**Background**
Distribution companies feeding mines and remote towns need a 10 kV switching station where no building exists. The product is a walk-in modular building with medium-voltage switchgear. It takes power from two overhead lines and shares it among cable feeders. We expect to sell 40 a year. The maker is a switchgear works with sheet, bar, machining, moulding, casting, welding and coating shops, and with trade suppliers of electrical gear, building products and standard parts.

**Goals**
- Two 50 Hz lines of up to 1,000 A each; five feeders of 200 A on 3 x 240 mm² cables from the ground. Either line alone must carry everything.
- Space for six more feeders later.
- A failed breaker can be exchanged while the rest stays live. Each line or feeder circuit can be earthed from the aisle first.
- A 1.2 m clear passage with everything shut, an exit at each end, and doorways 1.3 m wide.
- Yard lights at least 5.5 m up.
- Control power for 8 h without the auxiliary supply.

**Constraints**
- 12 kV highest voltage, 75 kV impulse, 20 kA for 1 s; 125 mm of air between bare phases indoors.
- Gas from an internal arc must leave away from the aisle.
- Site space 7.5 x 23 m and 7.5 m high, including stairs and lights.
- Floor at least 1.2 m above ground, for snow. Soft ground takes 30 kN per main support.
- Road loads up to 2.55 m wide; site crane 3 t.
- Outdoors -40 to +40 °C, indoors +5 to +45 °C; IP44.
- Live parts outdoors at least 3.0 m above ground. Each line conductor may pull with 300 N in any direction.
- Stair treads carry 1.5 kN from one foot.

**Design reasoning**

**What the currents and the site ask for**

1. **Main current.** With one line out, the other carries 5 x 200 = 1,000 A. I rate the main path at the next standard step, 1,250 A. A 20 kA fault has a first peak of about 2.5 x 20 = 50 kA, which sets the forces on the bars.

2. **Six modules side by side.** Each is 2,250 x 4,500 mm, so it travels within 2.55 m, and six make a building 13.5 m long. A single road-width box loses: 2,550 less two 100 mm walls and a 1,280 mm deep cubicle leaves 1,070 mm of aisle.

3. **Two rows against the walls.** Cubicles 1,280 deep on both sides of a 1,700 aisle take 4,260 of the 4,300 mm room. Rear aisles of 800 mm would widen the site plan from 6.71 to about 8.3 m, so cables are reached from the front, through a hatch in each feeder.

4. **A long row and a short one.** The long row holds two incomers, the auxiliary transformer, four feeders and two tie cubicles. The fifth feeder stands opposite, fed by bars over the aisle. One row with six spare places needs 8,250 + 1,500 for control cabinets + 4,500 = 14,250 mm, more than the 13,300 mm room. A seventh module would bring the length over the stairs to 23.05 m.

**Keeping hands away from live copper**

5. **Breakers on trucks.** A bolted-in breaker would have to be unbolted beside live parts. Here the truck rolls 200 mm toward the aisle, or 240 mm at an incomer, and its contacts part. The feeder's jaws stop 182 mm short of the fixed blades (740 - 558). Shutters then fall over the openings by their own weight. A pedal's tooth holds the truck in both positions.

6. **Earthing through the truck's front.** A shaft with a flat runs through a D-shaped hole in the truck's shield. It cannot turn with the truck in, and the truck cannot enter with the shaft turned. Half a turn swings three copper blades onto the bars of the cable or the line, and a 120 mm² lead takes the current past the pivot.

7. **Arc relief upward.** The roofs over the cubicles have flaps slit on three sides, which bend open about their front edge. The boxes over the incomers, where the line conductors enter, the filler beside the second incomer and the bridge over the aisle have none.

**The copper path**

8. **Main bars 60 x 10.** At 1,250 A they carry 2.1 A/mm². They lie one above the other at 220 mm. A fault pushes neighbours apart with 0.2 x 50² x 750/220 = 1.7 kN per cubicle, so ribbed resin combs on the contact blocks hold them.

9. **Feeder and tie bars 40 x 10.** A tie passes four feeders, 800 A, at 2.0 A/mm². The same blade contacts serve feeders and ties. The tie links lie 135 mm apart, 125 mm from face to face. The bolts in the tails are M12 x 25, and their ends stay 128 mm from the next phase's link; M12 x 30 would come within 123 mm.

10. **Two kinds of breaker.** Feeders and ties use bought 1,000 A modules. At an incomer these would leave no margin, so the incomer is built around bought 1,250 A vacuum interrupters. A worm-gear motor charges its closing spring from 0.49 to 1.30 kN over 60 mm, which stores 54 J. A latch holds the breaker closed, and a coil fed from capacitors releases it.

11. **Lines through the wall.** Bushings stand 3,780 mm above ground, over the incomers. Their plate is stainless steel, since ordinary steel round single phases would heat.

**A warm box on soft ground**

12. **Piles and grid.** Twenty-six pipes of 219 x 8 stand under beams 300 high: at the module joints and ends, and on either side under each module, 235 mm off its middle to clear the feeder cables. Even if one side took 70 % of 22 t, each of its inner piles, which takes a twelfth of that, would carry 13 kN.

13. **Insulation.** Walls have 100 mm of basalt wool, ceilings 150 and floors 160. At 0.045 W/mK these areas lose 80 W/K, or 3.6 kW at 45 K. Three 2 kW heaters leave a reserve for steel that bridges the wool.

14. **Control supply.** A 216 V, 18 Ah battery feeds eight relays of 10 W and the lamps, about 90 W.

**Making forty a year**

- Housings, trucks, decks and doors: laser-cut and folded sheet. This needs no dedicated tools at 40 buildings, and the folds replace separate stiffeners.
- Frames, stairs, masts and brackets: sawn channel, tube and bar, welded, with mostly square cuts.
- Fascia: roll-formed from coil, since its ribs are the same along the whole length.
- Contact blocks and incomer poles: cast epoxy, 400 and 80 a year. Their cores must draw straight.
- Conductors: sawn or bent copper bar, drilled, coated, and silvered at contacts. The tie links are cut from plate because each has two tongues beside its strip, which are bent up.
- The incomer's cam shaft, closing cam and latch: turned, milled or cut, with hard or ground faces where they slide.
- Bought: sandwich panels, insulators, bushings, interrupters, feeder breakers, transformers, motors, relays, meters, battery, lights, heaters, fan and hook-on ladder.

**Order of erection**

1. Set the piles; weld caps and grid.
2. Set the six floors with their posts on the grid.
3. Crane in the cubicles one by one, each against its neighbour, and roll in their trucks.
4. Thread in the busbars; bolt the tie links; close backs and roofs.
5. Add control cabinets, trays, headers and the bridge over the aisle.
6. Weld in the roof frames; fit side walls, line entries, end walls and doors.
7. Fit heaters, ceilings with lights, and the roof.
8. Add fascia, masts, hoods, cable ducts and stairs; finish the wiring; test.

**Check against the brief**

- Lines and feeders: met by rating, 1,250 A incoming and 1,000 A at each feeder breaker. Temperature rise to be tested.
- One-line duty: met by rating. With the first line out the tie passes 800 A, so its current transformers are 1,000/5 A; the feeders' 600/5 A would be overloaded there.
- Six more feeders: met for space, with 7.5 m of free wall beyond the short row. Five fit before incomer 1, which stands 90 mm further into the aisle. Opposite it the ramp rims would leave 1,220 - 90 = 1,130 mm of passage, so a filler 1,125 mm wide, with busbar supports, must stand there and the sixth feeder beyond it: 6 x 750 + 1,125 = 5,625 mm. A heater and part of a tray must move, and floor holes must be cut.
- Breaker exchange with the rest live: met by layout for a breaker that opens, missed for one that sticks closed. At an incomer the interlock keeps such a truck in if the latch sticks. If a contact has welded, the rocker still moves through the 4 mm wipe and lifts the interlock rod about 5 mm. With the 2 mm gap under the rod, the pedal's tooth can then rise about 9 mm, out of its 8 mm notch, so a longer rod or a deeper notch has to be worked out. At feeders and ties only a sensor opens the breaker, and nothing keeps in a truck whose breaker sticks closed. There a rod must block the pedal, as at the incomers; how the bought breaker is to move it has to be worked out. Any breaker that sticks closed then stays in, even on a dead bus, so each rod needs a locked release for use when both sides of the breaker are dead. Will the buyer accept a dead bus section while a stuck breaker is exchanged? Interlocks to be tested. Bringing in a new truck needs a crane at the landing.
- Earthing: missed, though the interlock is met. The blades only butt on the bars, with an estimated 30 N each, and must not close on a live circuit. No indicator shows whether it is live, so it has to be proved dead by other means. Holding 20 kA is unproven. Fault-making switches for 20 kA, with voltage indicators, must replace the blades; their fit is to be worked out. The model below doesn't have them yet, nor the pedal rods with their releases, nor the incomers' longer rod or deeper notch, nor the flaps, lids and duct that arc relief needs; all of these hold up its release.
- Passage: met, 1,220 mm at floor level between the 14.5 mm high rims of facing truck ramps, which leaves 20 mm for rows that stand a little off. Rims 20 mm longer would stand 1,180 mm apart. Above them there is about 1,465 mm between the hanging hoses.
- Exits and doorways: met, about 1,405 mm between the open leaves, one at each end.
- Yard lights: met, on bars at 6.25 m, facing outward over the yard. Each mast has sixteen rungs 296 mm apart; thirteen would stand 370 mm apart, a long step for a fixed ladder. The lowest is 1.6 m above ground. A bought hook-on ladder, which the model leaves off, comes with the building and hangs from it; its five rungs are 280 mm apart, the last 1,610 - 5 x 280 = 210 mm above ground.
- Control power: met at room temperature, 216 x 18/90 = 43 h. A cold battery is to be tested.
- 12 kV, 75 kV and 20 kA: to be tested. Each incomer has a protection relay, since a busbar fault would otherwise have to be cleared at the far end of the lines. It is set to trip after the feeders and the tie, but within 1 s. The 60 x 5 steel earth bar would see 67 A/mm² if the deck took no share. That would heat it to about 300 °C in 1 s, so the deck's share has to be worked out.
- 125 mm between phases: met on the drawing. At the tie cubicles there is √(118² + 49²) = 128 mm between a bolt's end and the next phase's link; bolts 5 mm longer would miss by 2 mm. The links themselves have nothing to spare at 125 mm, and are to be measured in each building.
- Arc relief: missed at the incomers' busbar and line spaces, in the filler beside the second incomer and in the bridge, whose covers have no flaps, and at the auxiliary transformer, whose louvred front opens onto the aisle. Those covers need flaps, the louvres need lids inside that the gas blows shut, and all flaps, which open into the room, need a duct outdoors. How it passes the incomers' boxes, 105 mm under the ceiling, and the bridge, 165 mm under it, is still open. The other flaps are to be tested.
- Site space: met, 6.71 x 20.8 m and 6.65 m high.
- Floor height: met, 1,365 mm.
- Support load: met for the building's own weight and half a metre of settled snow, 13 + 3 = 16 kN. That leaves 14 kN for wind and people, which is to be tested. Without the piles under the modules it would be 25 + 6 = 31 kN, over the limit.
- Road width and crane: met. Modules are 2,250 wide, and a floor with posts weighs about 0.9 t.
- Indoor minimum: to be tested, because of the steel that bridges the wool and the air that leaks past the flaps, which shut the two air openings while the fan stands still.
- Indoor maximum: met by sum, leaving out the sun. An estimated 3.2 kW of losses at 1,000 A would warm 800 m³/h by 12 K, and above 33 °C outdoors the load would have to be cut. At 800 x 12/5 = 1,920 m³/h the room would just keep to 45 °C, without sun. The fan moves half as much again, 2,880 m³/h, which warms by 12 x 800/2,880 = 3.3 K, to 43 °C, and leaves 3.2 x 1.7/3.3 = 1.6 kW for the sun, whose heat through roof and walls is still to be worked out. The openings are 540 mm square, for 2.7 m/s. The 100 Pa allowed for blades, mesh and flaps is an estimate, so the flow is to be tested.
- IP44: met against a 1 mm wire at the two air openings, by a 0.8 mm mesh behind the blades, which leave gaps of about 11 mm. The mesh has to be brushed clean of dust. The rest is to be tested.
- Outdoor live parts: met, about 3.75 m up.
- Conductor pull: the bracket arms reach 65 MPa; their welded and bolted joints are to be tested. So are the bushings, which take an outward pull, since the bars slide in the insulators' holders.
- Stair treads: met. 1.5 kN at the middle of 1,202 mm gives 85 MPa, or 170 MPa if the front half of the tread takes it all, against the 235 MPa at which S235 yields.

Other trade-offs:
- Cubicles straddle the module joints, so the rows are assembled on site.
- Backs and roofs are welded on, so repairs behind them mean cutting.
- Four feeders and the only auxiliary transformer share one bus section.
- The resin foot of the incomer's poles carries a lasting 32 MPa and needs a creep test.

design.py (build123d, millimetres) builds the pieces and their assembly, and ends with product, the parts list, where each made piece names the folder of its shop programs. Its other words: bodies: what moves as one, the first standing still; joins: how the copies of a body hold; joints: a tree, each at 0 in the pose drawn; stops: copies that meet at the end of a range; followers: pushed along until they touch; springs: their two ends; order: each copy with the way it comes from, and how far; show: about six seconds of the product at work; stands: false if it is held, hung or bolted down; mounted: what a wall, door or bench holds; carries: the load of its use; yearly: how many are made in a year; spec: the ratings, loads, sizes and flows of such a product; drives: what moves each axis; tools: tool points with their payload; harnesses: wires and cables with their ends, holds and runs, cut to length. Part 1 of 7:

FILE: design.py
"""Modular 10 kV switchgear building: six modules on a piled grid, with two rows of withdrawable cubicles inside."""

from contextlib import contextmanager
from math import ceil, copysign, cos, radians, sin, tan

from build123d import *


# ---------------------------------------------------------------- sizes: building
MODULE, MODULES, WIDTH = 2250, 6, 4500
HALF_M, HALF_W, HALF_L = MODULE / 2, WIDTH / 2, MODULES * MODULE / 2
MODULE_Y = [-HALF_L + HALF_M + i * MODULE for i in range(MODULES)]
JOINT_Y = [y + HALF_M for y in MODULE_Y[:-1]]
SIDES = (-1, 1)
CLEAR = {5: 5.5, 6: 6.6, 8: 9, 10: 11, 12: 13.5, 16: 17.5}  # clearance holes by screw size
PITCH, FINE_PITCH = {4: 0.7, 5: 0.8, 6: 1, 8: 1.25, 10: 1.5, 12: 1.75, 16: 2, 20: 2.5}, 1
RELIEF = {1: 1.6, 1.5: 2.65, 2.5: 4}  # width of a thread's undercut, by its pitch
PILOT, SCREW_BITE = 3.8, 12  # for 4.8 tapping screws
LIGHT_WALL, HEAVY_WALL = 3, 4  # of rectangular tubes
LONG_FOLD_R, ROUND_FOLD_R = 6, 12  # inside radii of the long brake's punches

# foundation
GRID_TOP, GRID_H, GRID_W, GRID_WEB, GRID_FLANGE, GRID_INSET = 1200, 300, 150, 7, 9, 60
PILE_D, PILE_WALL, PILE_INSET, PILE_SHIFT = 219, 8, 110, 235
CAP, CAP_T, GUSSET_REACH, GUSSET_H, GUSSET_T, STIFFENER_T = 400, 20, 270, 210, 10, 8
PILE_H = GRID_TOP - GRID_H - CAP_T
PILE_Y = [-HALF_L + PILE_INSET, *sorted([*JOINT_Y, *[y + PILE_SHIFT for y in MODULE_Y]]), HALF_L - PILE_INSET]  # those under the modules clear the feeder cables
CROSS_BEAM_Y = (GRID_INSET - HALF_L, 0, HALF_L - GRID_INSET)

# module frame
CHANNEL_H, CHANNEL_W, CHANNEL_T = 160, 64, 5
JOIST_H, JOIST_W, JOIST_T, JOIST_X = 80, 40, 4, (-1000, 0, 1000)
DECK_T, TREAD_T, BELLY_T = 4, 1.2, 1.5
TREAD_HALF, TREAD_SCREWS = 2100, [(-150, -800), (150, 800)]
POST, POST_WALL = 100, 5
EYE_H, EYE_T, EYE_HOLE, EYE_SUNK = 95, 15, 40, 60
BASE_TOP = GRID_TOP + CHANNEL_H
DECK_TOP = BASE_TOP + DECK_T
FLOOR = DECK_TOP + TREAD_T
CEILING, CEILING_T, SEAM_STRIP, SEAM_T = 4150, 150, 260, 0.8
FRAME_TOP = CEILING + CHANNEL_H
BAY_X, BAY_Y = HALF_W - CHANNEL_W, HALF_M - CHANNEL_W  # half the opening of a base or roof frame

# walls; what stands on a wall is drawn with x along it, y = 0 on its outer face and -y outdoors
WALL, STRIP_W, STRIP_T, CORNER_W, PLINTH_H, PLINTH_T = 100, 290, 1.5, 160, 175, 2
STRIP_BOLT_Z = (2490, 3430)
FASCIA_Z, FASCIA_H, FASCIA_OUT, FASCIA_T = 4100, 900, 150, 0.8
RIB_PITCH, RIB_DEPTH, RIB_MOUTH, RIB_FLOOR, RIB_R, SOFFIT_GAP, COPING = 100, 18, 72, 28, 22, 12, 90
FASCIA_SCREW_Z, FASCIA_SCREW_EDGE = (FASCIA_Z + RIB_PITCH, FASCIA_Z + FASCIA_H - RIB_PITCH), 25
FASCIA_SEAT, BRACKET_T = FASCIA_OUT - RIB_DEPTH - FASCIA_T, 2

# roof: one fall, away from the line entries
ROOF_Z, ROOF_FALL, ROOF_T, ROOF_RIB_Y, ROOF_RIB_H, ROOF_R, ROOF_HOOK = 4620, 5, 1.5, 375, 110, 20, 60
ROOF_RAIL_AT, ROOF_RAIL_T, ROOF_SCREW_Y, ROOF_PITCH, ROOF_DRIP = 2050, 2, 750, MODULE - 2, 60
ROOF_Y = [(i - (MODULES - 1) / 2) * ROOF_PITCH for i in range(MODULES)]

# entrance
DOOR_X, DOOR_HALF, DOOR_TOP, JAMB_W, HEAD_H = -550, 760, 3720, 120, 140
WIDE_LEAF, NARROW_LEAF, LEAF_DEPTH, LEAF_T, LEAF_GAP, LEAF_BORDER = 947, 557, 52, 2, 5, 58
LEAF_Z = (1380, DOOR_TOP - LEAF_GAP)
LEAF_RAIL_Z, LEAF_RAIL, LEAF_R = (1760, 3265), 46, 5
SEAL, SEAL_SQUEEZE, MEETING_SEAL = 20, 3, 7.5
HINGE_D, HINGE_H, HINGE_PIN = 24, 60, 12
HANDLE_X, HANDLE_Z, HANDLE_D, LOCK_PLATE_T, LOCK_PLATE_RISE = -130, 2210, 16, 6, 45
SPINDLE_END, SPINDLE_COLLAR = LEAF_DEPTH + 12, (32, -LOCK_PLATE_T - 6.2, -LOCK_PLATE_T - 0.2)  # the collar's diameter and faces
CYLINDER_D, CYLINDER_RISE, RIM_LOCK_T, RIM_LOCK_SCREWS = 32, 185, 28, [(-38, -20), (28, 20)]  # over the front handle
TONGUE_W, TONGUE_RAMP = 36, (130, 88, 6)  # the latch tongue's reach, its bend, and the lift of its tip
BOLT_AT, BOLT_D, BOLT_Z, BOLT_THROW, BOLT_TURN, BOLT_GUIDE = (NARROW_LEAF - DOOR_HALF - 35, 30), 12, 3150, 30, 35, 150  # flush bolt
BOLT_GROOVE_Z = BOLT_Z - BOLT_GUIDE - 2 * BOLT_THROW, DOOR_TOP - BOLT_GUIDE
SENSOR_X, SENSOR_Y, SENSOR_H, SENSOR_SCREW = -60, 85, 55, 24  # door contact
LEAF_SWING = {-1: 120, 1: 105}  # until the leaf meets the landing's rail

# landing and stair
LANDING_HALF, LANDING_OUT, LANDING_TOP, LANDING_T = 1060, 2150, 1330, 4
LANDING_IN = GRID_W / 2 - GRID_INSET
LANDING_CLEAR, LANDING_FOOT = LANDING_HALF - CHANNEL_W, LANDING_TOP - CHANNEL_H
LEG, LEG_Y, BRACE_ANGLE, BRACE_Z = 80, (-2110, -1740), 35, 80
STAIR_ANGLE, STAIR_OUT, STAIR_LEFT, STRINGER_H = 40, 3620, -270, 200
STAIR_SLOPE = tan(radians(STAIR_ANGLE))
STEPS, RISER, STEP_W, STEP_LIP, STEP_T, STEP_SLOTS, STEP_SLOT_Y = 6, 200, 240, 50, 4, 8, (45, 95, 145, 195)
RAIL_POST, RAIL_POST_H, STAIR_POST_Y, RAIL_D, RAIL_WALL = 50, 1300, (-2720, -3280), 25, 3
RAIL_Z, KNEE_DROPS = (1970, 2455), (330, 640)
TOE_H, TOE_T, TOE_RISE = 145, 3, 130

# floodlight masts
MAST_X, MAST_Y, MAST_OUT, MAST_HALF, MAST_TOP, STILE = 1530, -5880, 250, 360, 6250, 80
MAST_FOOT, STAY_Z, STAY_W, STAY_T, STAY_R = GRID_TOP - GRID_FLANGE, 4050, 60, 8, 12
RUNG, RUNG_WALL, RUNG_Z = 30, 2, [1610 + 296 * i for i in range(16)]
HOOP_Z, HOOP_OUT, CAGE_W, CAGE_T = [2770 + 525 * i for i in range(7)], 660, 40, 4
LAMP_X, LAMP_BAR, LAMP_RISE, LAMP_TILT = [470 * (i - 1.5) for i in range(4)], 1700, 250, 48
LAMP_GLAND, LAMP_NUT = (50, -130, 150), 14
CROSSBAR_W, CROSSBAR_H, CROSSBAR_T = 100, 46, 5

# line entries and control cable ducts
ENTRY_MODULES, ENTRY_HALF, ENTRY_OUT, ENTRY_ANGLE, ENTRY_ANGLE_T = (1, 4), 725, 1090, 63, 5
ENTRY_RAIL_Z = [z - 35 for z in STRIP_BOLT_Z]
ARM, STRUT, STRUT_ANGLE, STRUT_RISE, TIE_ANGLE, TIE_OUT = 50, 40, 40, 840, 45, 100
ARM_Z, ARM_ROOT = ENTRY_RAIL_Z[1] + ENTRY_ANGLE_T, STRIP_T + ENTRY_ANGLE_T
HOOD_EAVE, HOOD_RIDGE, HOOD_OUT, HOOD_T = 4090, 4720, 885, 2
INSULATOR_OUT, INSULATOR_PITCH, INSULATOR_H, INSULATOR_Z = 1020, 575, 305, ARM_Z + ARM + CROSSBAR_H
JUMPER_Y, JUMPER_R = (-440, -870, -1140), 120  # its two bends and its outer end
BUSHING_Z, BUSHING_PLATE_T, BUSHING_BOLT, BUSHING_PAD = 3780, 10, 100, 300
PHASES, WIDE_PITCH = (-1, 0, 1), 275
DUCT_X = {0: -135, 2: -335}  # by module, from its middle
DUCT_HALF, DUCT_OUT, DUCT_Z, DUCT_T = 240, (270, 480), (3460, 3570), 2

# ---------------------------------------------------------------- sizes: switchgear
# A cubicle is drawn with x from its middle, y from the row's front toward the wall, and z from the floor.
BAY, WIDE_BAY, FILLER, DEPTH, HEIGHT, AISLE = 750, 1125, 375, 1280, 2100, 1700
SIDE_T, SHEET, LID_T = 3, 2, 1.5
POLE_PITCH = {BAY: 210, WIDE_BAY: WIDE_PITCH}
FRONT, SHIELD_Y = {BAY: 0, WIDE_BAY: -90}, {BAY: 173, WIDE_BAY: 55}
ROW_START = MODULE_Y[ENTRY_MODULES[1]] + WIDE_BAY / 2  # each incomer stands under its line entry
LONG_ROW = ["incomer 1", "auxiliary", "feeder 1", "feeder 2", "feeder 3", "feeder 4", "tie 1", "tie 2", "incomer 2"]  # as many as six modules take
LONG_ROW_X = [WIDE_BAY / 2, *[WIDE_BAY + (i + 0.5) * BAY for i in range(7)], 1.5 * WIDE_BAY + 7 * BAY + FILLER]
SHORT_ROW, SHORT_ROW_X = ["bus riser", "feeder 5"], [BAY / 2, 1.5 * BAY]
BRIDGE_Y = ROW_START - LONG_ROW_X[LONG_ROW.index("tie 2")]

# compartments
RELAY_Z, RELAY_DEPTH, HEADER_H, HEADER_DEPTH = 1240, 450, 90, 250
CONTACT_WALL_Y, BARRIER_Y, BARRIER_Z = 620, 1076, 712
BUS_WINDOW, CABLE_HATCH = (650, 1040, 930, 1630), (-220, 220, 160, 400)
END_DEPTH, END_FRONT, END_REAR, END_FOOT, END_SETBACK = 98, 500, 590, 20, 90
CABINET_DEPTH, CABINET_FOOT = 600, 100
PANEL_HALF, PANEL_DEPTH, PANEL_T, PANEL_HINGE, PANEL_ROD, PANEL_SWING = 369, 25, 1.5, (355, 13), 8, 109.5
DOOR_STOP_X = -300
PLUG_X, PLUG_DOWN, PLUG_OUT, PLUG_BASE = {BAY: (110, 290), WIDE_BAY: (-170, 330)}, 65, 100, 20

# what the doors carry, as (piece, x, z); round devices sit in the 22 mm hole, the ammeter in the cutout 92
DEVICE_HOLE = 22.4
CUTOUTS = {"Ammeter": (92, 92), "Voltmeter": (92, 92), "Protection relay": (230, 150), "Energy meter": (140, 200), "Control plug": (36, 66)}
LOCK_X, LOCK_Z = -345, {RELAY_Z: 1680, CABINET_FOOT: 1100}  # its height by the door's foot
LOCK_D, LOCK_REACH, LOCK_CAM_W, LOCK_CAM_Y = 20, 31, 10, (16, 19)
PILOT_X, PILOT_PITCH, PILOT_Z, KEY_Z = -260, 66, 1432, 1312
BANKS, BANK_H = {"Button pair": 2, "Toggle bank": 4}, 32  # units with so many 22 mm barrels, which snap in from behind
SIGNAL_LAMPS = [("Green lamp", PILOT_X - PILOT_PITCH / 2, PILOT_Z), ("Red lamp", PILOT_X + PILOT_PITCH / 2, PILOT_Z)]
ALARM_LAMP, SELECTOR = ("Yellow lamp", PILOT_X, 2030), ("Control switch", 200, KEY_Z)
DEVICES = {
    "Incomer door": [*SIGNAL_LAMPS, ("Ammeter", -255, 1933), ("Protection relay", 80, 1560), ("Control switch", -178, KEY_Z), ("Control switch", 225, KEY_Z)],
    "Feeder door": [("Button pair", PILOT_X, KEY_Z), ("Reset button", PILOT_X + PILOT_PITCH / 2, 1545), *SIGNAL_LAMPS, ALARM_LAMP,
                    ("Protection relay", 80, 1560), ("Energy meter", 200, 1910), SELECTOR],
    "Auxiliary door": [("Toggle bank", -178, PILOT_Z), ALARM_LAMP, SELECTOR],
    "Plain door": [ALARM_LAMP, SELECTOR],
    "Cabinet door": [("Voltmeter", -255, 1933), SELECTOR],
}
FLAG_X, FLAG_SLOT_Z, FLAG_HOLE_Z = (-95, 10), 1795, (1845, 1975)
STUD_AT, STUD_NUT, STUD_LUG, STUD_L = (-100, 1620), 6, 1.2, 16  # the door's earth stud M6

# primary circuit
BAR_T, BAR_R, BUS_W, STAB_W, BAR_END = 10, 15, 60, 40, 20
CONE_WASHER, CONTACT_BOLTS = (29, 3), {"Bar bolt": 27, "Tie bolt": 22, "Stem bolt": 62}  # lengths under the washer
CONTACT_Z = (575, 850)
CONTACT_TIP, ENGAGE, SPOUT_FLOOR, SPOUT_END, BLOCK_T = 740, 18, 780, 802, 16
CONTACT_D, TULIP_D, TULIP_Y, SPOUT_D, SPOUT = 49, 85, 690, 130, (100, 84)
CONTACT_NOSE, CONTACT_NECK, TAP_DEPTH, TAP_RUN = 5, 40, 22, 5
BUS_Y, BUS_Z, DROPPER_Y, TAP_DROP = 775, (1060, 1280, 1500), 940, 70
TAIL_Y, LUG_Z, LINK_Y, LINK_Z = 1130, 460, 985, (400, 265, 130)
RISER_Y, PAD_RISE, CT_Y, CT_HALF = 1176, 60, (660, 730), {BAY: 80, WIDE_BAY: 97.5}
INLET_Y, INLET_TOP, BRIDGE_TOP, BRIDGE_BAR_Z, BRIDGE_SUPPORT_X = 700, 2680, 2620, 2350, (-1400, 0, 1400)
COMB_T, COMB_RELIEF, COMB_SPINE, COMB_RIB, RISER_COMB_Z, RISER_COMB_Y = 20, 14, 35, (50, 8), 1450, (RISER_Y - 45, RISER_Y + 15)
WALL_Y = HALF_W - AISLE / 2  # the wall's outer face, from the row's front
CABLE_Y, CABLE_HOLE, BOOT_H = TAIL_Y + 20, 110, 130
CABLE_X = AISLE / 2 + CABLE_Y
CABLE_HOLES = {3: [(CABLE_X, ROW_START - x - MODULE_Y[3]) for x in LONG_ROW_X[2:5]],
               2: [(CABLE_X, ROW_START - LONG_ROW_X[5] - MODULE_Y[2]), (-CABLE_X, BRIDGE_Y + BAY - MODULE_Y[2])]}
EARTH_BAR_Y, EARTH_BAR_W, EARTH_BAR_T = 1265, 60, 5

# truck, latch and shutter
TRAVEL, OVERRUN = {BAY: 200, WIDE_BAY: 240}, 2.5  # an incomer's shutter has further to fall
PAN_T, RAMP, RAMP_RIM, ROLLER_D, ROLLER_W = 3, 280, 14.5, 62, 25
FULCRUM_X, FULCRUM_OUT, FULCRUM_W, FULCRUM_GAP = -25, 95, 60, 75
ROLLER_Z, ROLLER_INSET = PAN_T + ROLLER_D / 2, 50
CHASSIS_TOP, CHASSIS_FOOT, CHASSIS_T, CHASSIS_FRONT = 130, 20, 5, 10
SHIELD_TOP, SHIELD_T, SHIELD_LIP, WING_IN, UNIT_BOLT, CAN_D = 1040, 3, 32, 55, (290, 330), 130
FRONT_FOOT, FRONT_T, POCKET_AT, POCKET_R, FRONT_WINDOW = 72, 2, (140, 310), 4, (110, 80, 180, 1170, 35)  # of the transformer truck
LOUVRE, LOUVRE_SPOTS = (70, 16, 7), [(x, z) for x in range(-280, 60, 105) for z in range(975, 1200, 26)]
GRIP_AT, GRIP_SPAN, GRIP_OUT, GRIP_D = {BAY: (255, 805), WIDE_BAY: (385, 655)}, 135, 65, 12
TRIP_KNOB, PANEL_BOX, LV_BOX_X, LV_BOX_TOP = (200, 300), (-210, 210, 460, 670), 300, 690
GLAND_D, GLAND_X, GLAND_Z, GLAND_Y, GLAND_OUT = 32, {BAY: (-170, 170), WIDE_BAY: (-113, 165)}, 635, -50, 25
LUG_X, PEDAL_PIVOT, PEDAL_T, PEDAL_TOOTH, PEDAL_HORN, NOTCH_Z, SHOULDER_Z = 45, (70, 42), 4, (220, 240), 96.5, (7, 15), 24
PEDAL_FOOT, PEDAL_TAIL, PEDAL_TREAD = 28, (500, 48), (-33, 34, 150)  # the counterweight ends at (y, z)
TOOTH_RAKE, NOTCH_PLAY = tan(radians(14)), 1.5  # a push on the truck draws the tooth into its notch
PEDAL_SENSOR_D, PEDAL_SENSOR_AT = 18, (LUG_X - 12, PEDAL_TAIL[0] - 20)
NOTCH_T, PEDAL_RACK, PEDAL_SWING = 10, 4, 10  # half down frees the truck for racking, right down lets it roll out into the aisle
SHUTTER_DROP, SHUTTER_RAMP, SHUTTER_DWELL = {BAY: 63, WIDE_BAY: 100}, 45, 142
GUIDE_Z, GUIDE_D, GUIDE_HEAD, GUIDE_PLAY, GUIDE_BOSS = (500, 925), 14, (24, 5), 0.5, (26, 24)

# control hoses of the trucks: free length, and the points that each hangs through
HOSE_D, HOSE_CABLE = {BAY: 14.7, WIDE_BAY: 18}, {BAY: "16x1.5 flex cable grey", WIDE_BAY: "16x2.5 flex cable grey"}
HOSE_WAYS = {
    (BAY, "left"): (1500, (100, -70, 850), (40, -70, 400), (-60, -30, 300), (-160, 20, 450)),
    (BAY, "right"): (1450, (290, -80, 850), (300, -110, 420), (240, -60, 300), (175, 20, 450)),
    (WIDE_BAY, "left"): (880, (-180, -210, 950), (-215, -230, 780), (-165, -180, 790), (-125, -105, 890)),
    (WIDE_BAY, "right"): (800, (345, -210, 960), (320, -200, 820), (245, -135, 830), (185, -90, 890)),
}
HOSE_NETS = {
    (BAY, "left"): [("coil +", "red", 2), ("coil -", "blue", 2), ("PE", "green-yellow", 0)],
    (BAY, "right"): [("control +", "red", 0.1), ("closed", "black", 0.1), ("open", "white", 0.1)],
    (WIDE_BAY, "left"): [("drive +", "red", 1), ("drive -", "blue", 1), ("PE", "green-yellow", 0)],
    (WIDE_BAY, "right"): [("close", "brown", 0.1), ("trip", "grey", 0.1), ("closed", "black", 0.1), ("open", "white", 0.1)],
}

# earthing switch
EARTH_Y, EARTH_Z, EARTH_NOSE, EARTH_PLAY = 750, {BAY: 420, WIDE_BAY: 420 - PAD_RISE}, 170, 0.5
EARTH_LEAD = 705, 330  # y of the flexible lead on the blades' tail, and how far under it it ends
EARTH_SWING, EARTH_ROD, EARTH_SHAFT, EARTH_FLAT, BLADE_T, BLADE_RISE = 35, 24, 20, 6, 4, 22
BLADE_SET = 8  # degrees that the free tips stand toward the bars: 4 mm of spring, and 30 N on each
EARTH_CAM_R, EARTH_CAM_Y, EARTH_TIP, EARTH_KEY, EARTH_FLAT_END = 23, (622.5, 642.5), (16, 4.2), (10, 15, -1), 10  # tip (diameter, length); key (flats, depth, offset)

# incomer breaker, drawn closed
POLE_Y, POLE_D, BOTTLE_D, BOTTLE_Z, STEM_D, ARC_Z, STROKE, WIPE = 430, 124, 96, (630, 800), 30, 715, 12, 4
ROD_Z, POLE_BOLTS = (355, 530), [(sx * 137, POLE_Y + sy * 45) for sx in SIDES for sy in SIDES]
SHELF_Z, SHELF_T, SHELF_HALF, SHELF_Y, SHELF_LIP, PLATE_R = 370, 6, 345, (215, 525), 45, 8
ROCKER_AT, ROCKER_D, ROCKER_T, ROCKER_SWING, ARM_FLAT = (280, 275), 30, 20, (-0.3, 5.48), 20
TAIL_HALF, TAIL_NECK, TAIL_SLOT, TAIL_END = 57, 10, 42, -57
FOLLOWER_D, FOLLOWER_W, FOLLOWER_GAP, FOLLOWER_STUD, FOLLOWER_PITCH = 32, 14, 0.6, 25, 1.5  # stud cam follower KRV 32
ARM_Y, ARM_STUD, STEM_BORE, ROD_TAP, WIPE_SLOT = (POLE_Y - 35, POLE_Y + 30), 26, STEM_D + 1, 26, (12, POLE_Y - 3, POLE_Y + 2)
STEM_STUD, TULIP_BASE = ROD_TAP - 2, TULIP_Y + ARM_STUD + 2
BUSH_WALL, BUSH_FLANGE, BUSH_TIGHT, BUSH_PLAY, SEAT_TIGHT = 3, 8, 0.05, 0.08, 0.04
ROCKER_TOP = ROCKER_AT[1] + ROCKER_D / 2 + ROCKER_T
FOLLOWER_Z = ROCKER_TOP - ROCKER_T / 2
CAM_Y, CAM_HALF, CAM_BASE, CAM_LIFT, CAM_NOSE, CRANK_THROW = -15, 10, 52, 29, 6, 30
CAM_FLANK, CAM_PEAK, OVERTRAVEL = 36, 315, 1  # degrees that its flank stands past the roller, and from rest to its peak; mm past the latch
CAM_Z = FOLLOWER_Z + (FOLLOWER_D + CAM_BASE) / 2 + CAM_LIFT - OVERTRAVEL
FOLLOWER_AT = {-1: (CAM_HALF + 1, CAM_Y), 1: (TAIL_HALF, -43)}  # the left one runs under the cam, the right one under the latch
DRIVE_HALF, DRIVE_T, MOTOR_BOLT, COVER_HALF, COVER_Z, COVER_SCREW = 73, 6, 40, 215, (265, 800), (38, 445)
DRIVE_Y, DRIVE_Z, TONGUE_Z = FRONT[WIDE_BAY] + PANEL_T, (CAM_Z - 60, CAM_Z + 100), (SHELF_Z - SHELF_LIP, 395)
MOTOR_SHAFT, KEY_W, HUB_D, HUB_X, DOG_X = 25, 8, 42, -60, -38  # parallel key 8 x 7 to DIN 6885
HUB_BORE, COLLAR, CRANK_W = (MOTOR_SHAFT + 0.06, 42), (25, DRIVE_HALF - DRIVE_T - 0.2), 36  # bore (diameter, depth); collar (diameter, end)
CAM_SEAT, JOURNAL_D, CRANK_SEAT, CRANK_X = (32, 13), 20, (18, 6), (DRIVE_HALF + 3.2, DRIVE_HALF + 18)  # seats as (diameter, flat)
CLOSING_X, ANCHOR_Z, OPENING_Y, PEG_D, INTERLOCK_D = 115, 710, 150, 28, 14
PIN_D, PIN_NECK, PIN_GROOVE, PIN_HEAD, PIN_SPIGOT = 22, 14, 8, 9, 16  # of the two pins that the closing spring hooks on
SPRING_PINS = {"Crank pin": (*CRANK_X, PIN_SPIGOT + SEAT_TIGHT), "Spring anchor": (DRIVE_HALF - DRIVE_T, DRIVE_HALF, PIN_SPIGOT)}  # the spigot's ends and diameter
COILS = {"Closing spring": (46, 7, 30, 302), "Opening spring": (40, 5, 14, 235), "Contact spring": (36, 6, 4, 60)}  # outside, wire, turns, free length
HOOK = PIN_NECK / 2 + COILS["Closing spring"][1]  # from a pin's axis to the outside of the wire round it
LATCH_AT, LATCH_T, LATCH_R, LATCH_LAP, LATCH_NOSE, LATCH_SWING = (-44, 432), 6, 17, 3, 16, 9.6
TRIP_AT, TRIP_Z, TRIP_STROKE, PADDLE_X, PADDLE_Z = (55, 29), (480, 550), 12, (-5, 21), (402, 598)
SHOULDER_SCREWS = {  # shoulder; pitch and length of the thread M10
    "Guide screw": (SHEET + 2 * GUIDE_PLAY, PITCH[10], 24), "Pedal screw": (PEDAL_T + 0.4, FINE_PITCH, 10), "Latch screw": (LATCH_T + 0.4, FINE_PITCH, 8),
}
SIGNAL_AT, SIGNAL_Z, SENSE_AT, FLAG_AT, INTERLOCK_AT = (25, 38), (380, 450), (-46, CAM_Z + 3), (-50, 555), (LUG_X - 3, 88)
BOARD_AT, BOARD, BOARD_T, BOARD_LIFT = (-95, 660), (160, 100), 1.6, 8
BOARD_BLOCKS = {  # the drive board's terminal blocks: place, upper (1) or lower (-1) edge, and nets
    "J1": (-30, 1, ("drive +", "drive -", "PE")), "J2": (45, 1, ("close", "trip", "closed", "open")),
    "J3": (-68, -1, ("store +", "drive -")), "J4": (-48, -1, ("fused +", "motor -", "PE")), "J5": (-24, -1, ("fused +", "drive -", "run")),
    "J6": (6, -1, ("fused +", "close", "closed", "trip")), "J7": (38, -1, ("fused +", "closed", "open")), "J8": (64, -1, ("store +", "coil -")),
}
BUTTONS = [("Trip button", -72, 704), ("Close button", -26, 640)]

# room
TRAY_W, TRAY_H, TRAY_T, TRAY_END, CROSS_TRAY_Y, HANGER_Y = 430, 90, 1.5, 5770, (1080, 5555), (1500, 2040, 3340, 5300)
HANGER_X, HANGER_SCREW, LIGHT_SCREW, LIGHT_GAP = -AISLE / 2 - TRAY_W, 18, 450, 15
LIGHTS = [(680, 3200, 90), (400, 1500, 0), (400, 280, 0), (680, -1000, 90), (400, -3000, 0), (400, -5250, 0), (400, 6000, 0), (-1900, 1125, 90)]
HEATER_Y, HEATER_Z, HEATER_SCREW, HEATER_HALF = (-3375, 1125, 5625), 400, 300, 400
FAN_MODULE, FAN_Z, LOUVRE_MODULE, LOUVRE_AT = 4, 3790, 0, (-600, 1900)
VENT, VENT_FRAME, VENT_OUT, VENT_FLAP = 540, 600, 80, 45
SWITCH_X, SWITCH_Z, SWITCH_SCREW, SWITCH_HALF, SWITCH_ENTRY = 480, 2850, 25, 40, 15

# inside the cabinets and relay boxes
CABINETS = ("DC cabinet", "AC board")
CABINET_X = [LONG_ROW_X[-1] + WIDE_BAY / 2 + END_DEPTH + SIDE_T + (i + 0.5) * BAY for i in range(len(CABINETS))]
GEAR_Y, GEAR_HALF, GEAR_Z = 540, 345, (950, 2000)
DIN_W, DIN_H, DIN_TROUGH, DIN_T, DIN_HALF, DIN_Z = 35, 7.5, 27, 1, 290, 1500  # top-hat rail to IEC 60715
MODULAR_W, MODULAR_H, MODULAR_BODY, MODULAR_NOSE, MODULAR_ENTRY = 18, 90, 44, (45, 66), 20  # modular devices to DIN 43880
MODULAR = {"Main switch": (-215, 3), "AC breaker row": (-20, 10), "Contactor": (190, 4), "DC breaker row": (-20, 12)}  # place and width in modules
TERMINALS, TERMINAL_W, TERMINAL_H, TERMINAL_ENTRY, TERMINAL_SCREW, TERMINAL_Z = 60, 10, 56, (20, 45), 318, 1800
CHARGER_HALF, CHARGER_DEPTH, CHARGER_Z, CHARGER_SCREW = 200, 160, (980, 1230), 215
BATTERY_Z, BATTERY_Y, BLOCKS, BLOCK, BATTERY_POST = 450, (200, 420), 9, (77, 181, 167), 70
LOOM_Z, LOOM_TIE_X, LOOM_LIFT = 1660, (-85, 20, 90), 9
TOP_SLOT_X, TOP_SLOT_W, FLOOR_SLOT_X, FLOOR_SLOT_Y, FLOOR_SLOT_W = (180, 280), 60, (110, 320), 110, 40
LEAD_X, LEAD_Z, LEAD_HOLE, LEAD_INSET, LEAD_ROOT, LEAD_TONGUE = 335, 1340, 20, 15, 14, 20  # where the current transformers' leads pass the sheets
LEAD_ENTRIES = {-1: (-LEAD_X, LEAD_Z), 0: (LEAD_X, LEAD_Z + 4 * LEAD_HOLE), 1: (LEAD_X, LEAD_Z)}  # into the relay box, by phase

# cable ways
CIRCUITS = ("mast 3", "rear door", "heater 3", "fan", "heater 2", "heater 1", "mast 2", "front door", "lights", "mast 1")
CIRCUIT_PITCH, RISER_TIE_Z = 45, (2200, 2700)
CIRCUIT_X = {name: -125 + i * CIRCUIT_PITCH for i, name in enumerate(CIRCUITS)}  # on the AC board's terminals and up its riser
RISER_X = min(CIRCUIT_X.values()) - CIRCUIT_PITCH, max(CIRCUIT_X.values()) + CIRCUIT_PITCH
RISER_FACE = GEAR_Y - TERMINAL_ENTRY[0] + 5
CLIP, CLIP_EDGE, CLIP_PITCH = 5, 120, 700
DROP_Y, MAST_CABLE_X, LANE_OUT, EAVES_X, LOFT_Z, LOFT_HIGH = 480, -315, 550, -1880, CEILING + CEILING_T + CLIP, FRAME_TOP + 40
SLOT_Y, LANE_Y, LANE_Z, SPUR_X, TRAY_LANE = (105, 125, 144), {"site": 72, "ring": 172, "supply": 200}, HEIGHT + 10, 350, 62  # in the headers and trays
STRIP_X = {"supply": -215, "charger": -165, "door": -140, "left": 110, "spur": 150, "right": 180, "middle phase": 240, "outer phase": 270}
LOOM_R, LOOP_X, LOOP_Y, LOOP_TIE_X, FLOOR_TIE_X = 36, 295, 55, 195, 50
DOOR_LOOM_Z, DOOR_CLIP_X, RING_LUG = 1720, (20, -110), 11
DOOR_TIE = 42, DOOR_LOOM_Z + 2 * LOOM_R  # (y, z) on the flange beside the hinge

# conductors; cores are (net, colour, amps), and a loom's lines are (net, wire, amps, the ends that it links)
CABLE_D, CABLE_BEND = {"2x0.75": 5.6, "3x1.5": 7.1, "2x2.5": 8.3, "3x2.5": 8.5, "5x2.5": 10.5, "10x2.5": 14.4, "5x10": 18.4, "8x10 flex": 21, "3x240": 70}, 6
LINES, EARTH_CORE, FEEDER_AMPS, SUPPLY_AMPS = {"L1": "brown", "L2": "black", "L3": "grey"}, ("PE", "green-yellow", 0), 250, 27
ALARM_CORES = [("control +", "red", 0.1), ("alarm", "yellow", 0.1)]
BUS_CORES = [("control +", "red", 2), ("control -", "blue", 2), ("drive +", "orange", 4), ("drive -", "violet", 4), ("alarm", "yellow", 0.1), ("remote trip", "white", 1),
             ("Ua", "brown", 0.2), ("Ub", "black", 0.2), ("Uc", "grey", 0.2), EARTH_CORE]
PLUS, MINUS, SIGNAL, CURRENT = "1 mm2 flex red", "1 mm2 flex blue", "1 mm2 flex grey", "2.5 mm2 flex black"
DOOR_BOND = ("PE", "2.5 mm2 flex green-yellow", 0, "strip", "door")
LAMP_LINES = [("closed", SIGNAL, 0.1, "strip", "red lamp"), ("open", SIGNAL, 0.1, "strip", "green lamp"), DOOR_BOND]
ALARM_LINES = [("alarm", SIGNAL, 0.1, "strip", "control switch"), ("control -", MINUS, 0.1, "yellow lamp", "strip"), DOOR_BOND]
LOOMS = {
    "Feeder door": [("control +", PLUS, 2, "strip", "control switch", "protection relay", "reset button", "button pair"),
                    ("control -", MINUS, 2, "strip", "protection relay", "red lamp", "yellow lamp", "green lamp"),
                    ("local", SIGNAL, 0.1, "control switch", "button pair"), ("remote", SIGNAL, 0.1, "control switch", "protection relay"),
                    *[(net, SIGNAL, 0.1, "button pair", "protection relay") for net in ("close", "trip")],
                    ("reset", SIGNAL, 0.1, "reset button", "protection relay"), ("alarm lamp", SIGNAL, 0.1, "protection relay", "yellow lamp"),
                    *[(net, SIGNAL, 2, "protection relay", "strip") for net in ("coil +", "coil -", "alarm")],
                    *[(net, CURRENT, 5, "strip", "protection relay") for net in ("Ia", "Ic")],
                    *[(net, CURRENT, 5, "protection relay", "energy meter") for net in ("Ia on", "Ic on")],
                    ("In", CURRENT, 5, "energy meter", "strip"),
                    *[(net, SIGNAL, 0.1, "strip", "energy meter") for net in ("Ua", "Ub", "Uc")], *LAMP_LINES],
    "Incomer door": [("drive +", PLUS, 0.1, "strip", "control switch"), ("drive -", MINUS, 0.1, "strip", "red lamp", "green lamp"),
                     ("close", SIGNAL, 0.1, "control switch", "strip"), ("trip", SIGNAL, 0.1, "control switch 2", "protection relay", "strip"),
                     ("closed", SIGNAL, 0.1, "strip", "protection relay", "control switch 2", "red lamp"),
                     ("control +", PLUS, 0.1, "strip", "protection relay"), ("control -", MINUS, 0.1, "strip", "protection relay"),
                     *[(net, CURRENT, 5, "strip", "protection relay") for net in ("Ia", "Ic")], ("In", CURRENT, 5, "protection relay", "strip"),
                     ("Ib", CURRENT, 5, "strip", "ammeter"), ("In", CURRENT, 5, "ammeter", "strip"), *LAMP_LINES[1:]],
    "Auxiliary door": [*ALARM_LINES, ("alarm lamp", SIGNAL, 0.1, "control switch", "toggle bank", "yellow lamp"), ("control +", PLUS, 0.1, "strip", "toggle bank"),
                       *[(net + side, SIGNAL, 0.2, "strip", "toggle bank") for net in ("Ua", "Ub", "Uc") for side in (" winding", "")]],
    "Plain door": [*ALARM_LINES, ("alarm lamp", SIGNAL, 0.1, "control switch", "yellow lamp")],
    "AC board": [*[(f"heater {n}", "2.5 mm2 brown", 8.7, "breakers", "strip") for n in (1, 2, 3)],
                 *[(f"mast {n} fused", "2.5 mm2 black", 7, "breakers", "contactor") for n in (1, 2, 3)],
                 *[(f"mast {n}", "2.5 mm2 brown", 7, "contactor out", "strip") for n in (1, 2, 3)],
                 ("charger", "2.5 mm2 brown", 11, "breakers", "strip"),
                 ("lights", "1.5 mm2 brown", 2.5, "breakers", "strip"), ("fan", "1.5 mm2 brown", 1.8, "breakers", "strip"),
                 ("AC control", PLUS, 0.1, "breakers", "control switch", "voltmeter"), ("masts on", SIGNAL, 0.1, "control switch", "contactor"),
                 ("N", MINUS, 0.1, "strip", "contactor", "voltmeter"), DOOR_BOND],
    "DC cabinet": [("charger", "2.5 mm2 brown", 11, "strip", "charger"), ("N", "2.5 mm2 blue", 11, "strip", "charger"), (*DOOR_BOND[:3], "charger", "strip", "door"),
                   ("battery +", "4 mm2 red", 10, "plus", "breakers"), ("battery -", "4 mm2 blue", 10, "minus", "breakers"),
                   ("charge +", "2.5 mm2 red", 10, "charger", "breakers"), ("charge -", "2.5 mm2 blue", 10, "charger", "breakers"),
                   *[(net, f"2.5 mm2 {colour}", amps, "breakers", "strip") for net, colour, amps in BUS_CORES[:4]],
                   ("DC test +", PLUS, 0.1, "breakers", "control switch"), ("DC meter", SIGNAL, 0.1, "control switch", "voltmeter"),
                   ("DC test -", MINUS, 0.1, "breakers", "voltmeter")],
}

# ---------------------------------------------------------------- sketches
CUT = Mode.SUBTRACT


def poly(*points):
    return Face(Wire.make_polygon([Vector(*p) for p in points]))


def rect(u0, u1, v0, v1, r=0):
    face = poly((u0, v0), (u1, v0), (u1, v1), (u0, v1))
    return face.fillet_2d(r, face.vertices()) if r else face


def pad(w, h, u=0, v=0, r=0):
    """A rectangle about its middle."""
    return rect(u - w / 2, u + w / 2, v - h / 2, v + h / 2, r)


def disc(d, u=0, v=0):
    return Face(Wire.make_circle(d / 2, Plane((u, v, 0))))


def ring(d, bore, u=0, v=0):
    return Face(disc(d, u, v).outer_wire(), [disc(bore, u, v).outer_wire()])


def slot(d, start, end):
    """A slot with round ends, from centre to centre."""
    a, b = Vector(*start), Vector(*end)
    way = (b - a).normalized() * d / 2
    side = Vector(-way.Y, way.X)
    return Face(Wire([Edge.make_line(a - side, b - side), Edge.make_three_point_arc(b - side, b + way, b + side),
                      Edge.make_line(b + side, a + side), Edge.make_three_point_arc(a + side, a - way, a - side)]))


def dee(d, flat, u=0, v=0):
    """A circle with a flat on top, so far from its centre."""
    half = (d * d / 4 - flat * flat) ** 0.5
    ends = (u - half, v + flat), (u + half, v + flat)
    return Face(Wire([Edge.make_three_point_arc(ends[0], (u, v - d / 2), ends[1]), Edge.make_line(ends[1], ends[0])]))


def hollow(w, h, wall, u=0, v=0):
    """Cold-formed rectangular tube."""
    return Face(pad(w, h, u, v, 2 * wall).outer_wire(), [pad(w - 2 * wall, h - 2 * wall, u, v, wall).outer_wire()])


def channel(h=CHANNEL_H, w=CHANNEL_W, t=CHANNEL_T):
    """Its back stands on the origin, and its flanges point along +u."""
    return poly((0, 0), (w, 0), (w, t), (t, t), (t, h - t), (w, h - t), (w, h), (0, h))


def crossbar():
    """A channel with its back on top, at v = 0."""
    return Pos(-CROSSBAR_W / 2, 0) * Rot(0, 0, -90) * channel(CROSSBAR_W, CROSSBAR_H, CROSSBAR_T)


def grid_section():
    half = [(GRID_W / 2, 0), (GRID_W / 2, GRID_FLANGE), (GRID_WEB / 2, GRID_FLANGE),
            (GRID_WEB / 2, GRID_H - GRID_FLANGE), (GRID_W / 2, GRID_H - GRID_FLANGE), (GRID_W / 2, GRID_H)]
    return poly(*half, *[(-u, v) for u, v in reversed(half)])


def folded(line, t, r=None):
    """The section of sheet or flat bar t thick about its middle line, bent to the inside radius r (t if left out)."""
    points, radius = [Vector(*p) for p in line], (r or t) + t / 2
    ways = [(b - a).normalized() for a, b in zip(points, points[1:])]
    lefts = [Vector(-w.Y, w.X) for w in ways]
    edges = [Edge.make_line(points[i] - lefts[i] * t / 2, points[i] + lefts[i] * t / 2) for i in (0, -1)]
    for side in (-t / 2, t / 2):
        start = points[0] + lefts[0] * side
        for i, corner in enumerate(points[1:-1]):
            turn = radius if ways[i].cross(ways[i + 1]).Z > 0 else -radius
            centre = corner - ways[i] * radius * tan(radians(ways[i].get_angle(ways[i + 1]) / 2)) + lefts[i] * turn
            arc = [centre + n * (side - turn) for n in (lefts[i], (lefts[i] + lefts[i + 1]).normalized(), lefts[i + 1])]
            edges += [Edge.make_line(start, arc[0]), Edge.make_three_point_arc(*arc)]
            start = arc[2]
        edges.append(Edge.make_line(start, points[-1] + lefts[-1] * side))
    return Face(Wire.combine(edges, tol=1e-6)[0])


# ---------------------------------------------------------------- features, used inside BuildPart
def extrude_on(plane, sketch, start, end, mode=Mode.ADD):
    faces = sketch if isinstance(sketch, list) else [sketch]
    extrude([plane.offset(min(start, end)) * face for face in faces], abs(end - start), dir=plane.z_dir, mode=mode)


def extrude_x(sketch, x0, x1, mode=Mode.ADD):
    """The sketch is drawn in (y, z)."""
    extrude_on(Plane.YZ, sketch, x0, x1, mode)


def extrude_y(sketch, y0, y1, mode=Mode.ADD):
    """The sketch is drawn in (x, z)."""
    extrude_on(Plane.XZ, sketch, -y0, -y1, mode)


def extrude_z(sketch, z0, z1, mode=Mode.ADD):
    """The sketch is drawn in (x, y)."""
    extrude_on(Plane.XY, sketch, z0, z1, mode)


def extrude_mitred(section, length, start, end):
    """A sawn length along y; the cuts cross the axis at 0 and length and lean toward +y by these angles as z rises."""
    reach = section.bounding_box().size.Y
    a, b = reach * tan(radians(start)), reach * tan(radians(end))
    extrude_y(section, -2 * reach, length + 2 * reach)
    extrude_x(poly((-a, -reach), (length - b, -reach), (length + b, reach), (a, reach)), -2 * reach, 2 * reach, Mode.INTERSECT)


def extrude_tray(plane, u0, u1, v0, v1, depth, t, r=None):
    """A panel with its face on the plane and four flanges behind it, relieved at the corners."""
    def section(a, b):
        return folded([(a + t / 2, -depth), (a + t / 2, -t / 2), (b - t / 2, -t / 2), (b - t / 2, -depth)], t, r)
    relief = (r or t) + 2 * t
    extrude_on(Plane(plane.origin, plane.x_dir, -plane.y_dir), section(u0, u1), -v0 - relief, relief - v1)
    extrude_on(Plane(plane.origin, plane.y_dir, plane.x_dir), section(v0, v1), u0 + relief, u1 - relief)


def extrude_screws(plane, spots, grip):
    """The self-drilling 4.8 screws that come with a bought unit; they enter what it is fixed to along the plane's normal."""
    extrude_on(plane, [disc(4.8, *at) for at in spots], 0, SCREW_BITE)
    extrude_on(plane, [Pos(*at) * hexagon(8) for at in spots], -grip - 4, -grip)


def extrude_tapped(plane, d, depth):
    """A blind tapped hole against the plane's normal, with the core hole beyond the thread."""
    extrude_on(plane, disc(d), -depth, 0, CUT)
    extrude_on(plane, disc(round(d - PITCH[d], 1)), -depth - TAP_RUN, 0, CUT)


def revolve_stud(plane, d, pitch, length):
    """A turned thread that stands on the plane, with its undercut and chamfer."""
    root, neck = d / 2 - 0.75 * pitch, RELIEF[pitch]
    outline = poly((0, 0), (root, 0), (root, neck), (d / 2, neck), (d / 2, length - 0.75 * pitch), (root, length), (0, length))
    revolve(plane.location * (Plane.XZ * outline), Axis(plane.origin, plane.z_dir))


def sheds(core, rim, start, end, count):
    """The (radius, height) outline of an insulator's sheds."""
    step = (end - start) / count
    return [(r, start + (i + part) * step) for i in range(count) for r, part in ((core, 0.2), (rim, 0.25), (rim, 0.4), (core, 0.9))]


# ---------------------------------------------------------------- pieces: foundation
def make_pile(gussets=2):
    """Sawn pipe, slotted for the gussets; drawn from the ground up."""
    with BuildPart() as pile:
        extrude_z(ring(PILE_D, PILE_D - 2 * PILE_WALL), 0, PILE_H)
        for i in range(gussets):
            extrude_z(Rot(0, 0, 90 * i) * pad(CAP, GUSSET_T + 1), PILE_H - GUSSET_H, PILE_H, CUT)
    return pile.part


def make_middle_pile():
    return make_pile(1)


def gusset(reach, slot=None):
    """Cut plate that passes through the pile; the two of a corner pile are halved into each other."""
    half = [(PILE_D / 2 + 15, 0), (reach, GUSSET_H - 20), (reach, GUSSET_H)]
    with BuildPart() as plate:
        extrude_y(poly(*half, *[(-x, z) for x, z in reversed(half)]), -GUSSET_T / 2, GUSSET_T / 2)
        if slot:
            extrude_z(pad(GUSSET_T + 1, CAP), *slot, CUT)
    return plate.part


def make_middle_gusset():
    return gusset(CAP / 2 - 5)


def make_lower_gusset():
    return gusset(GUSSET_REACH, (GUSSET_H / 2, GUSSET_H))


def make_upper_gusset():
    return gusset(GUSSET_REACH, (0, GUSSET_H / 2))


def make_pile_cap():
    with BuildPart() as cap:
        extrude_z(pad(CAP, CAP, r=10), 0, CAP_T)
    return cap.part


def make_grid_beam():
    with BuildPart() as beam:
        extrude_y(grid_section(), 0, HALF_L + LANDING_IN)
    return beam.part


def make_grid_cross_beam():
    half = HALF_W - GRID_INSET - GRID_W / 2
    with BuildPart() as beam:
        extrude_x(grid_section(), -half, half)
    return beam.part


def make_web_stiffener():
    with BuildPart() as plate:
        extrude_y(rect(GRID_WEB / 2, GRID_W / 2, GRID_FLANGE, GRID_H - GRID_FLANGE), -STIFFENER_T / 2, STIFFENER_T / 2)
    return plate.part


# ---------------------------------------------------------------- pieces: module
def channel_bar(half, section=(CHANNEL_H, CHANNEL_W, CHANNEL_T)):
    """Sawn channel along y, flanges toward +x."""
    with BuildPart() as bar:
        extrude_y(channel(*section), -half, half)
    return bar.part


def make_base_beam():
    return channel_bar(HALF_W)


def make_base_end():
    return channel_bar(BAY_Y)


def make_floor_joist():
    return channel_bar(BAY_Y, (JOIST_H, JOIST_W, JOIST_T))


def make_roof_beam():
    return channel_bar(HALF_W - POST)


def make_roof_end():
    return channel_bar(HALF_M - POST)


def make_post():
    """Sawn tube, tapped on its two outer faces for the strips that tie the modules together; their bolts get 20 N m."""
    taps = [disc(10, 0, z - BASE_TOP) for z in STRIP_BOLT_Z]
    with BuildPart() as post:
        extrude_z(hollow(POST, POST, POST_WALL), 0, FRAME_TOP - BASE_TOP)
        extrude_x(taps, 0, POST, CUT)
        extrude_y(taps, 0, POST, CUT)
    return post.part


def make_lifting_eye():
    """Let into the head of its post."""
    with BuildPart() as eye:
        extrude_y(rect(POST_WALL - POST / 2, POST / 2 - POST_WALL, -EYE_SUNK, EYE_H), -EYE_T / 2, EYE_T / 2)
        fillet(eye.edges().filter_by(Axis.Y).group_by(Axis.Z)[-1], 40)
        extrude_y(disc(EYE_HOLE, 0, EYE_H - POST / 2), -EYE_T, EYE_T, CUT)
    return eye.part


def cut_cable_holes(module):
    """The two middle modules have a hole through the floor under each feeder"""
    if module in CABLE_HOLES:
        extrude_z([disc(CABLE_HOLE, *at) for at in CABLE_HOLES[module]], 0, CHANNEL_H, CUT)


def make_belly_sheet(module=None):
    with BuildPart() as sheet:
        extrude_z(pad(2 * BAY_X, 2 * BAY_Y), 0, BELLY_T)
        cut_cable_holes(module)
    return sheet.part


def make_floor_wool(module=None):
    with BuildPart() as wool:
        extrude_z(pad(2 * BAY_X, 2 * BAY_Y), BELLY_T, CHANNEL_H)
        extrude_y([rect(x, x + JOIST_W, CHANNEL_H - JOIST_H, CHANNEL_H) for x in JOIST_X], -BAY_Y, BAY_Y, CUT)
        extrude_z([disc(20, *at) for at in TREAD_SCREWS], CHANNEL_H - 10, CHANNEL_H, CUT)
        cut_cable_holes(module)
    return wool.part


def post_notches():
    return [pad(2 * POST, 2 * POST, sx * HALF_W, sy * HALF_M) for sx in SIDES for sy in SIDES]


def make_floor_deck(module=None):
    with BuildPart() as deck:
        extrude_z(pad(WIDTH - 20, MODULE), 0, DECK_T)
        extrude_z(post_notches() + [disc(5, *at) for at in TREAD_SCREWS], 0, DECK_T, CUT)
        cut_cable_holes(module)
    return deck.part


def make_tread_sheet(module=None):
    with BuildPart() as sheet:
        extrude_z(pad(2 * TREAD_HALF, MODULE - 4), 0, TREAD_T)  # the mill's rolled tread pattern is left off
        extrude_z([disc(CLEAR[5], *at) for at in TREAD_SCREWS], 0, TREAD_T, CUT)
        cut_cable_holes(module)
    return sheet.part


def make_third_belly_sheet():
    return make_belly_sheet(2)


def make_third_floor_wool():
    return make_floor_wool(2)


def make_third_floor_deck():
    return make_floor_deck(2)


def make_third_tread_sheet():
    return make_tread_sheet(2)


def make_fourth_belly_sheet():
    return make_belly_sheet(3)


def make_fourth_floor_wool():
    return make_floor_wool(3)


def make_fourth_floor_deck():
    return make_floor_deck(3)


def make_fourth_tread_sheet():
    return make_tread_sheet(3)


def ceiling_panel(module):
    """Drilled for what hangs on it, and for the cables that come down from the roof space; the foam that stops these holes is left off"""
    screws = [(x + s * LIGHT_SCREW * cos(radians(a)), y + s * LIGHT_SCREW * sin(radians(a))) for x, y, a in LIGHTS for s in SIDES]
    screws += [(HANGER_X - HANGER_SCREW, y) for y in HANGER_Y]
    end, riser = HALF_L - WALL - CLIP, AISLE / 2 + RISER_FACE
    holes = [disc(PILOT, *at) for at in screws] + [disc(90, x, y) for x, y, _ in LIGHTS]
    holes += [disc(20, WALL + CLIP - HALF_W, y + DROP_Y) for y in (*HEATER_Y, MODULE_Y[FAN_MODULE])]
    holes += [disc(20, DOOR_X - s * SENSOR_X, s * end) for s in SIDES] + [disc(20, SWITCH_X + s * SWITCH_ENTRY, -end) for s in SIDES]
    holes.append(rect(riser - 45, riser + 5, *[ROW_START - CABINET_X[1] - x for x in reversed(RISER_X)], 10))
    with BuildPart() as panel:
        extrude_z(pad(2 * BAY_X, 2 * BAY_Y), 0, CEILING_T)
        extrude_z(post_notches(), 0, CEILING_T, CUT)
        extrude_z([pad(20, MODULE, 250 * i) for i in range(-8, 9)], 0, 1.5, CUT)
        for hole in holes:
            if abs(hole.center().Y - MODULE_Y[module]) < HALF_M:
                extrude_z(Pos(0, -MODULE_Y[module]) * hole, 0, 20 if hole.area < PILOT ** 2 else CEILING_T, CUT)
    return panel.part


def make_first_ceiling_panel():
    return ceiling_panel(0)


def make_second_ceiling_panel():
    return ceiling_panel(1)


def make_third_ceiling_panel():
    return ceiling_panel(2)


def make_fourth_ceiling_panel():
    return ceiling_panel(3)


def make_fifth_ceiling_panel():
    return ceiling_panel(4)


def make_sixth_ceiling_panel():
    return ceiling_panel(5)


def make_ceiling_strip():
    """Folded cover under the two roof beams of a module joint."""
    top = -SEAM_T / 2
    half = [(30, top), (45, -15), (80, -15), (95, top), (SEAM_STRIP / 2, top)]
    with BuildPart() as strip:
        extrude_x(folded([(-y, z) for y, z in reversed(half)] + half, SEAM_T, ROUND_FOLD_R), POST - HALF_W, HALF_W - POST)
    return strip.part


# ---------------------------------------------------------------- pieces: walls, fascia and roof
def wall_panel(width, foot, opening=None):
    with BuildPart() as panel:
        extrude_y(rect(-width / 2, width / 2, foot, CEILING), 0, WALL)
        if opening:
            extrude_y(opening, 0, WALL, CUT)
    return panel.part


def duct_opening(module):
    return rect(DUCT_X[module] - DUCT_HALF - DUCT_T, DUCT_X[module] + DUCT_HALF + DUCT_T, *DUCT_Z)


def make_wall_panel():
    return wall_panel(MODULE - 2 * POST, DECK_TOP)


def make_heater_panel():
    with BuildPart() as panel:
        add(make_wall_panel())
        extrude_y([disc(PILOT, s * HEATER_SCREW, FLOOR + HEATER_Z) for s in SIDES], WALL - 20, WALL, CUT)
    return panel.part


def make_outlet_panel():
    return wall_panel(MODULE - 2 * POST, DECK_TOP, pad(VENT, VENT, 0, FAN_Z))


def make_intake_panel():
    return wall_panel(MODULE - 2 * POST, DECK_TOP, pad(VENT, VENT, *LOUVRE_AT))


def make_entry_panel():
    return wall_panel(MODULE - 2 * POST, DECK_TOP, pad(2 * WIDE_PITCH + 320, 340, 0, BUSHING_Z))


def make_first_duct_panel():
    return wall_panel(MODULE - 2 * POST, DECK_TOP, duct_opening(0))


def make_second_duct_panel():
    return wall_panel(MODULE - 2 * POST, DECK_TOP, duct_opening(2))


def end_panel_width(side):
    return HALF_W - POST - DOOR_HALF - JAMB_W - side * DOOR_X

def make_narrow_end_panel():
    return wall_panel(end_panel_width(-1), FLOOR)


def make_wide_end_panel():
    x = SWITCH_X - (HALF_W - POST - end_panel_width(1) / 2)
    with BuildPart() as panel:
        add(wall_panel(end_panel_width(1), FLOOR))
        extrude_y([disc(PILOT, x + s * SWITCH_SCREW, SWITCH_Z) for s in SIDES], WALL - 20, WALL, CUT)
    return panel.part


def make_transom_panel():
    return wall_panel(2 * DOOR_HALF, DOOR_TOP + HEAD_H)
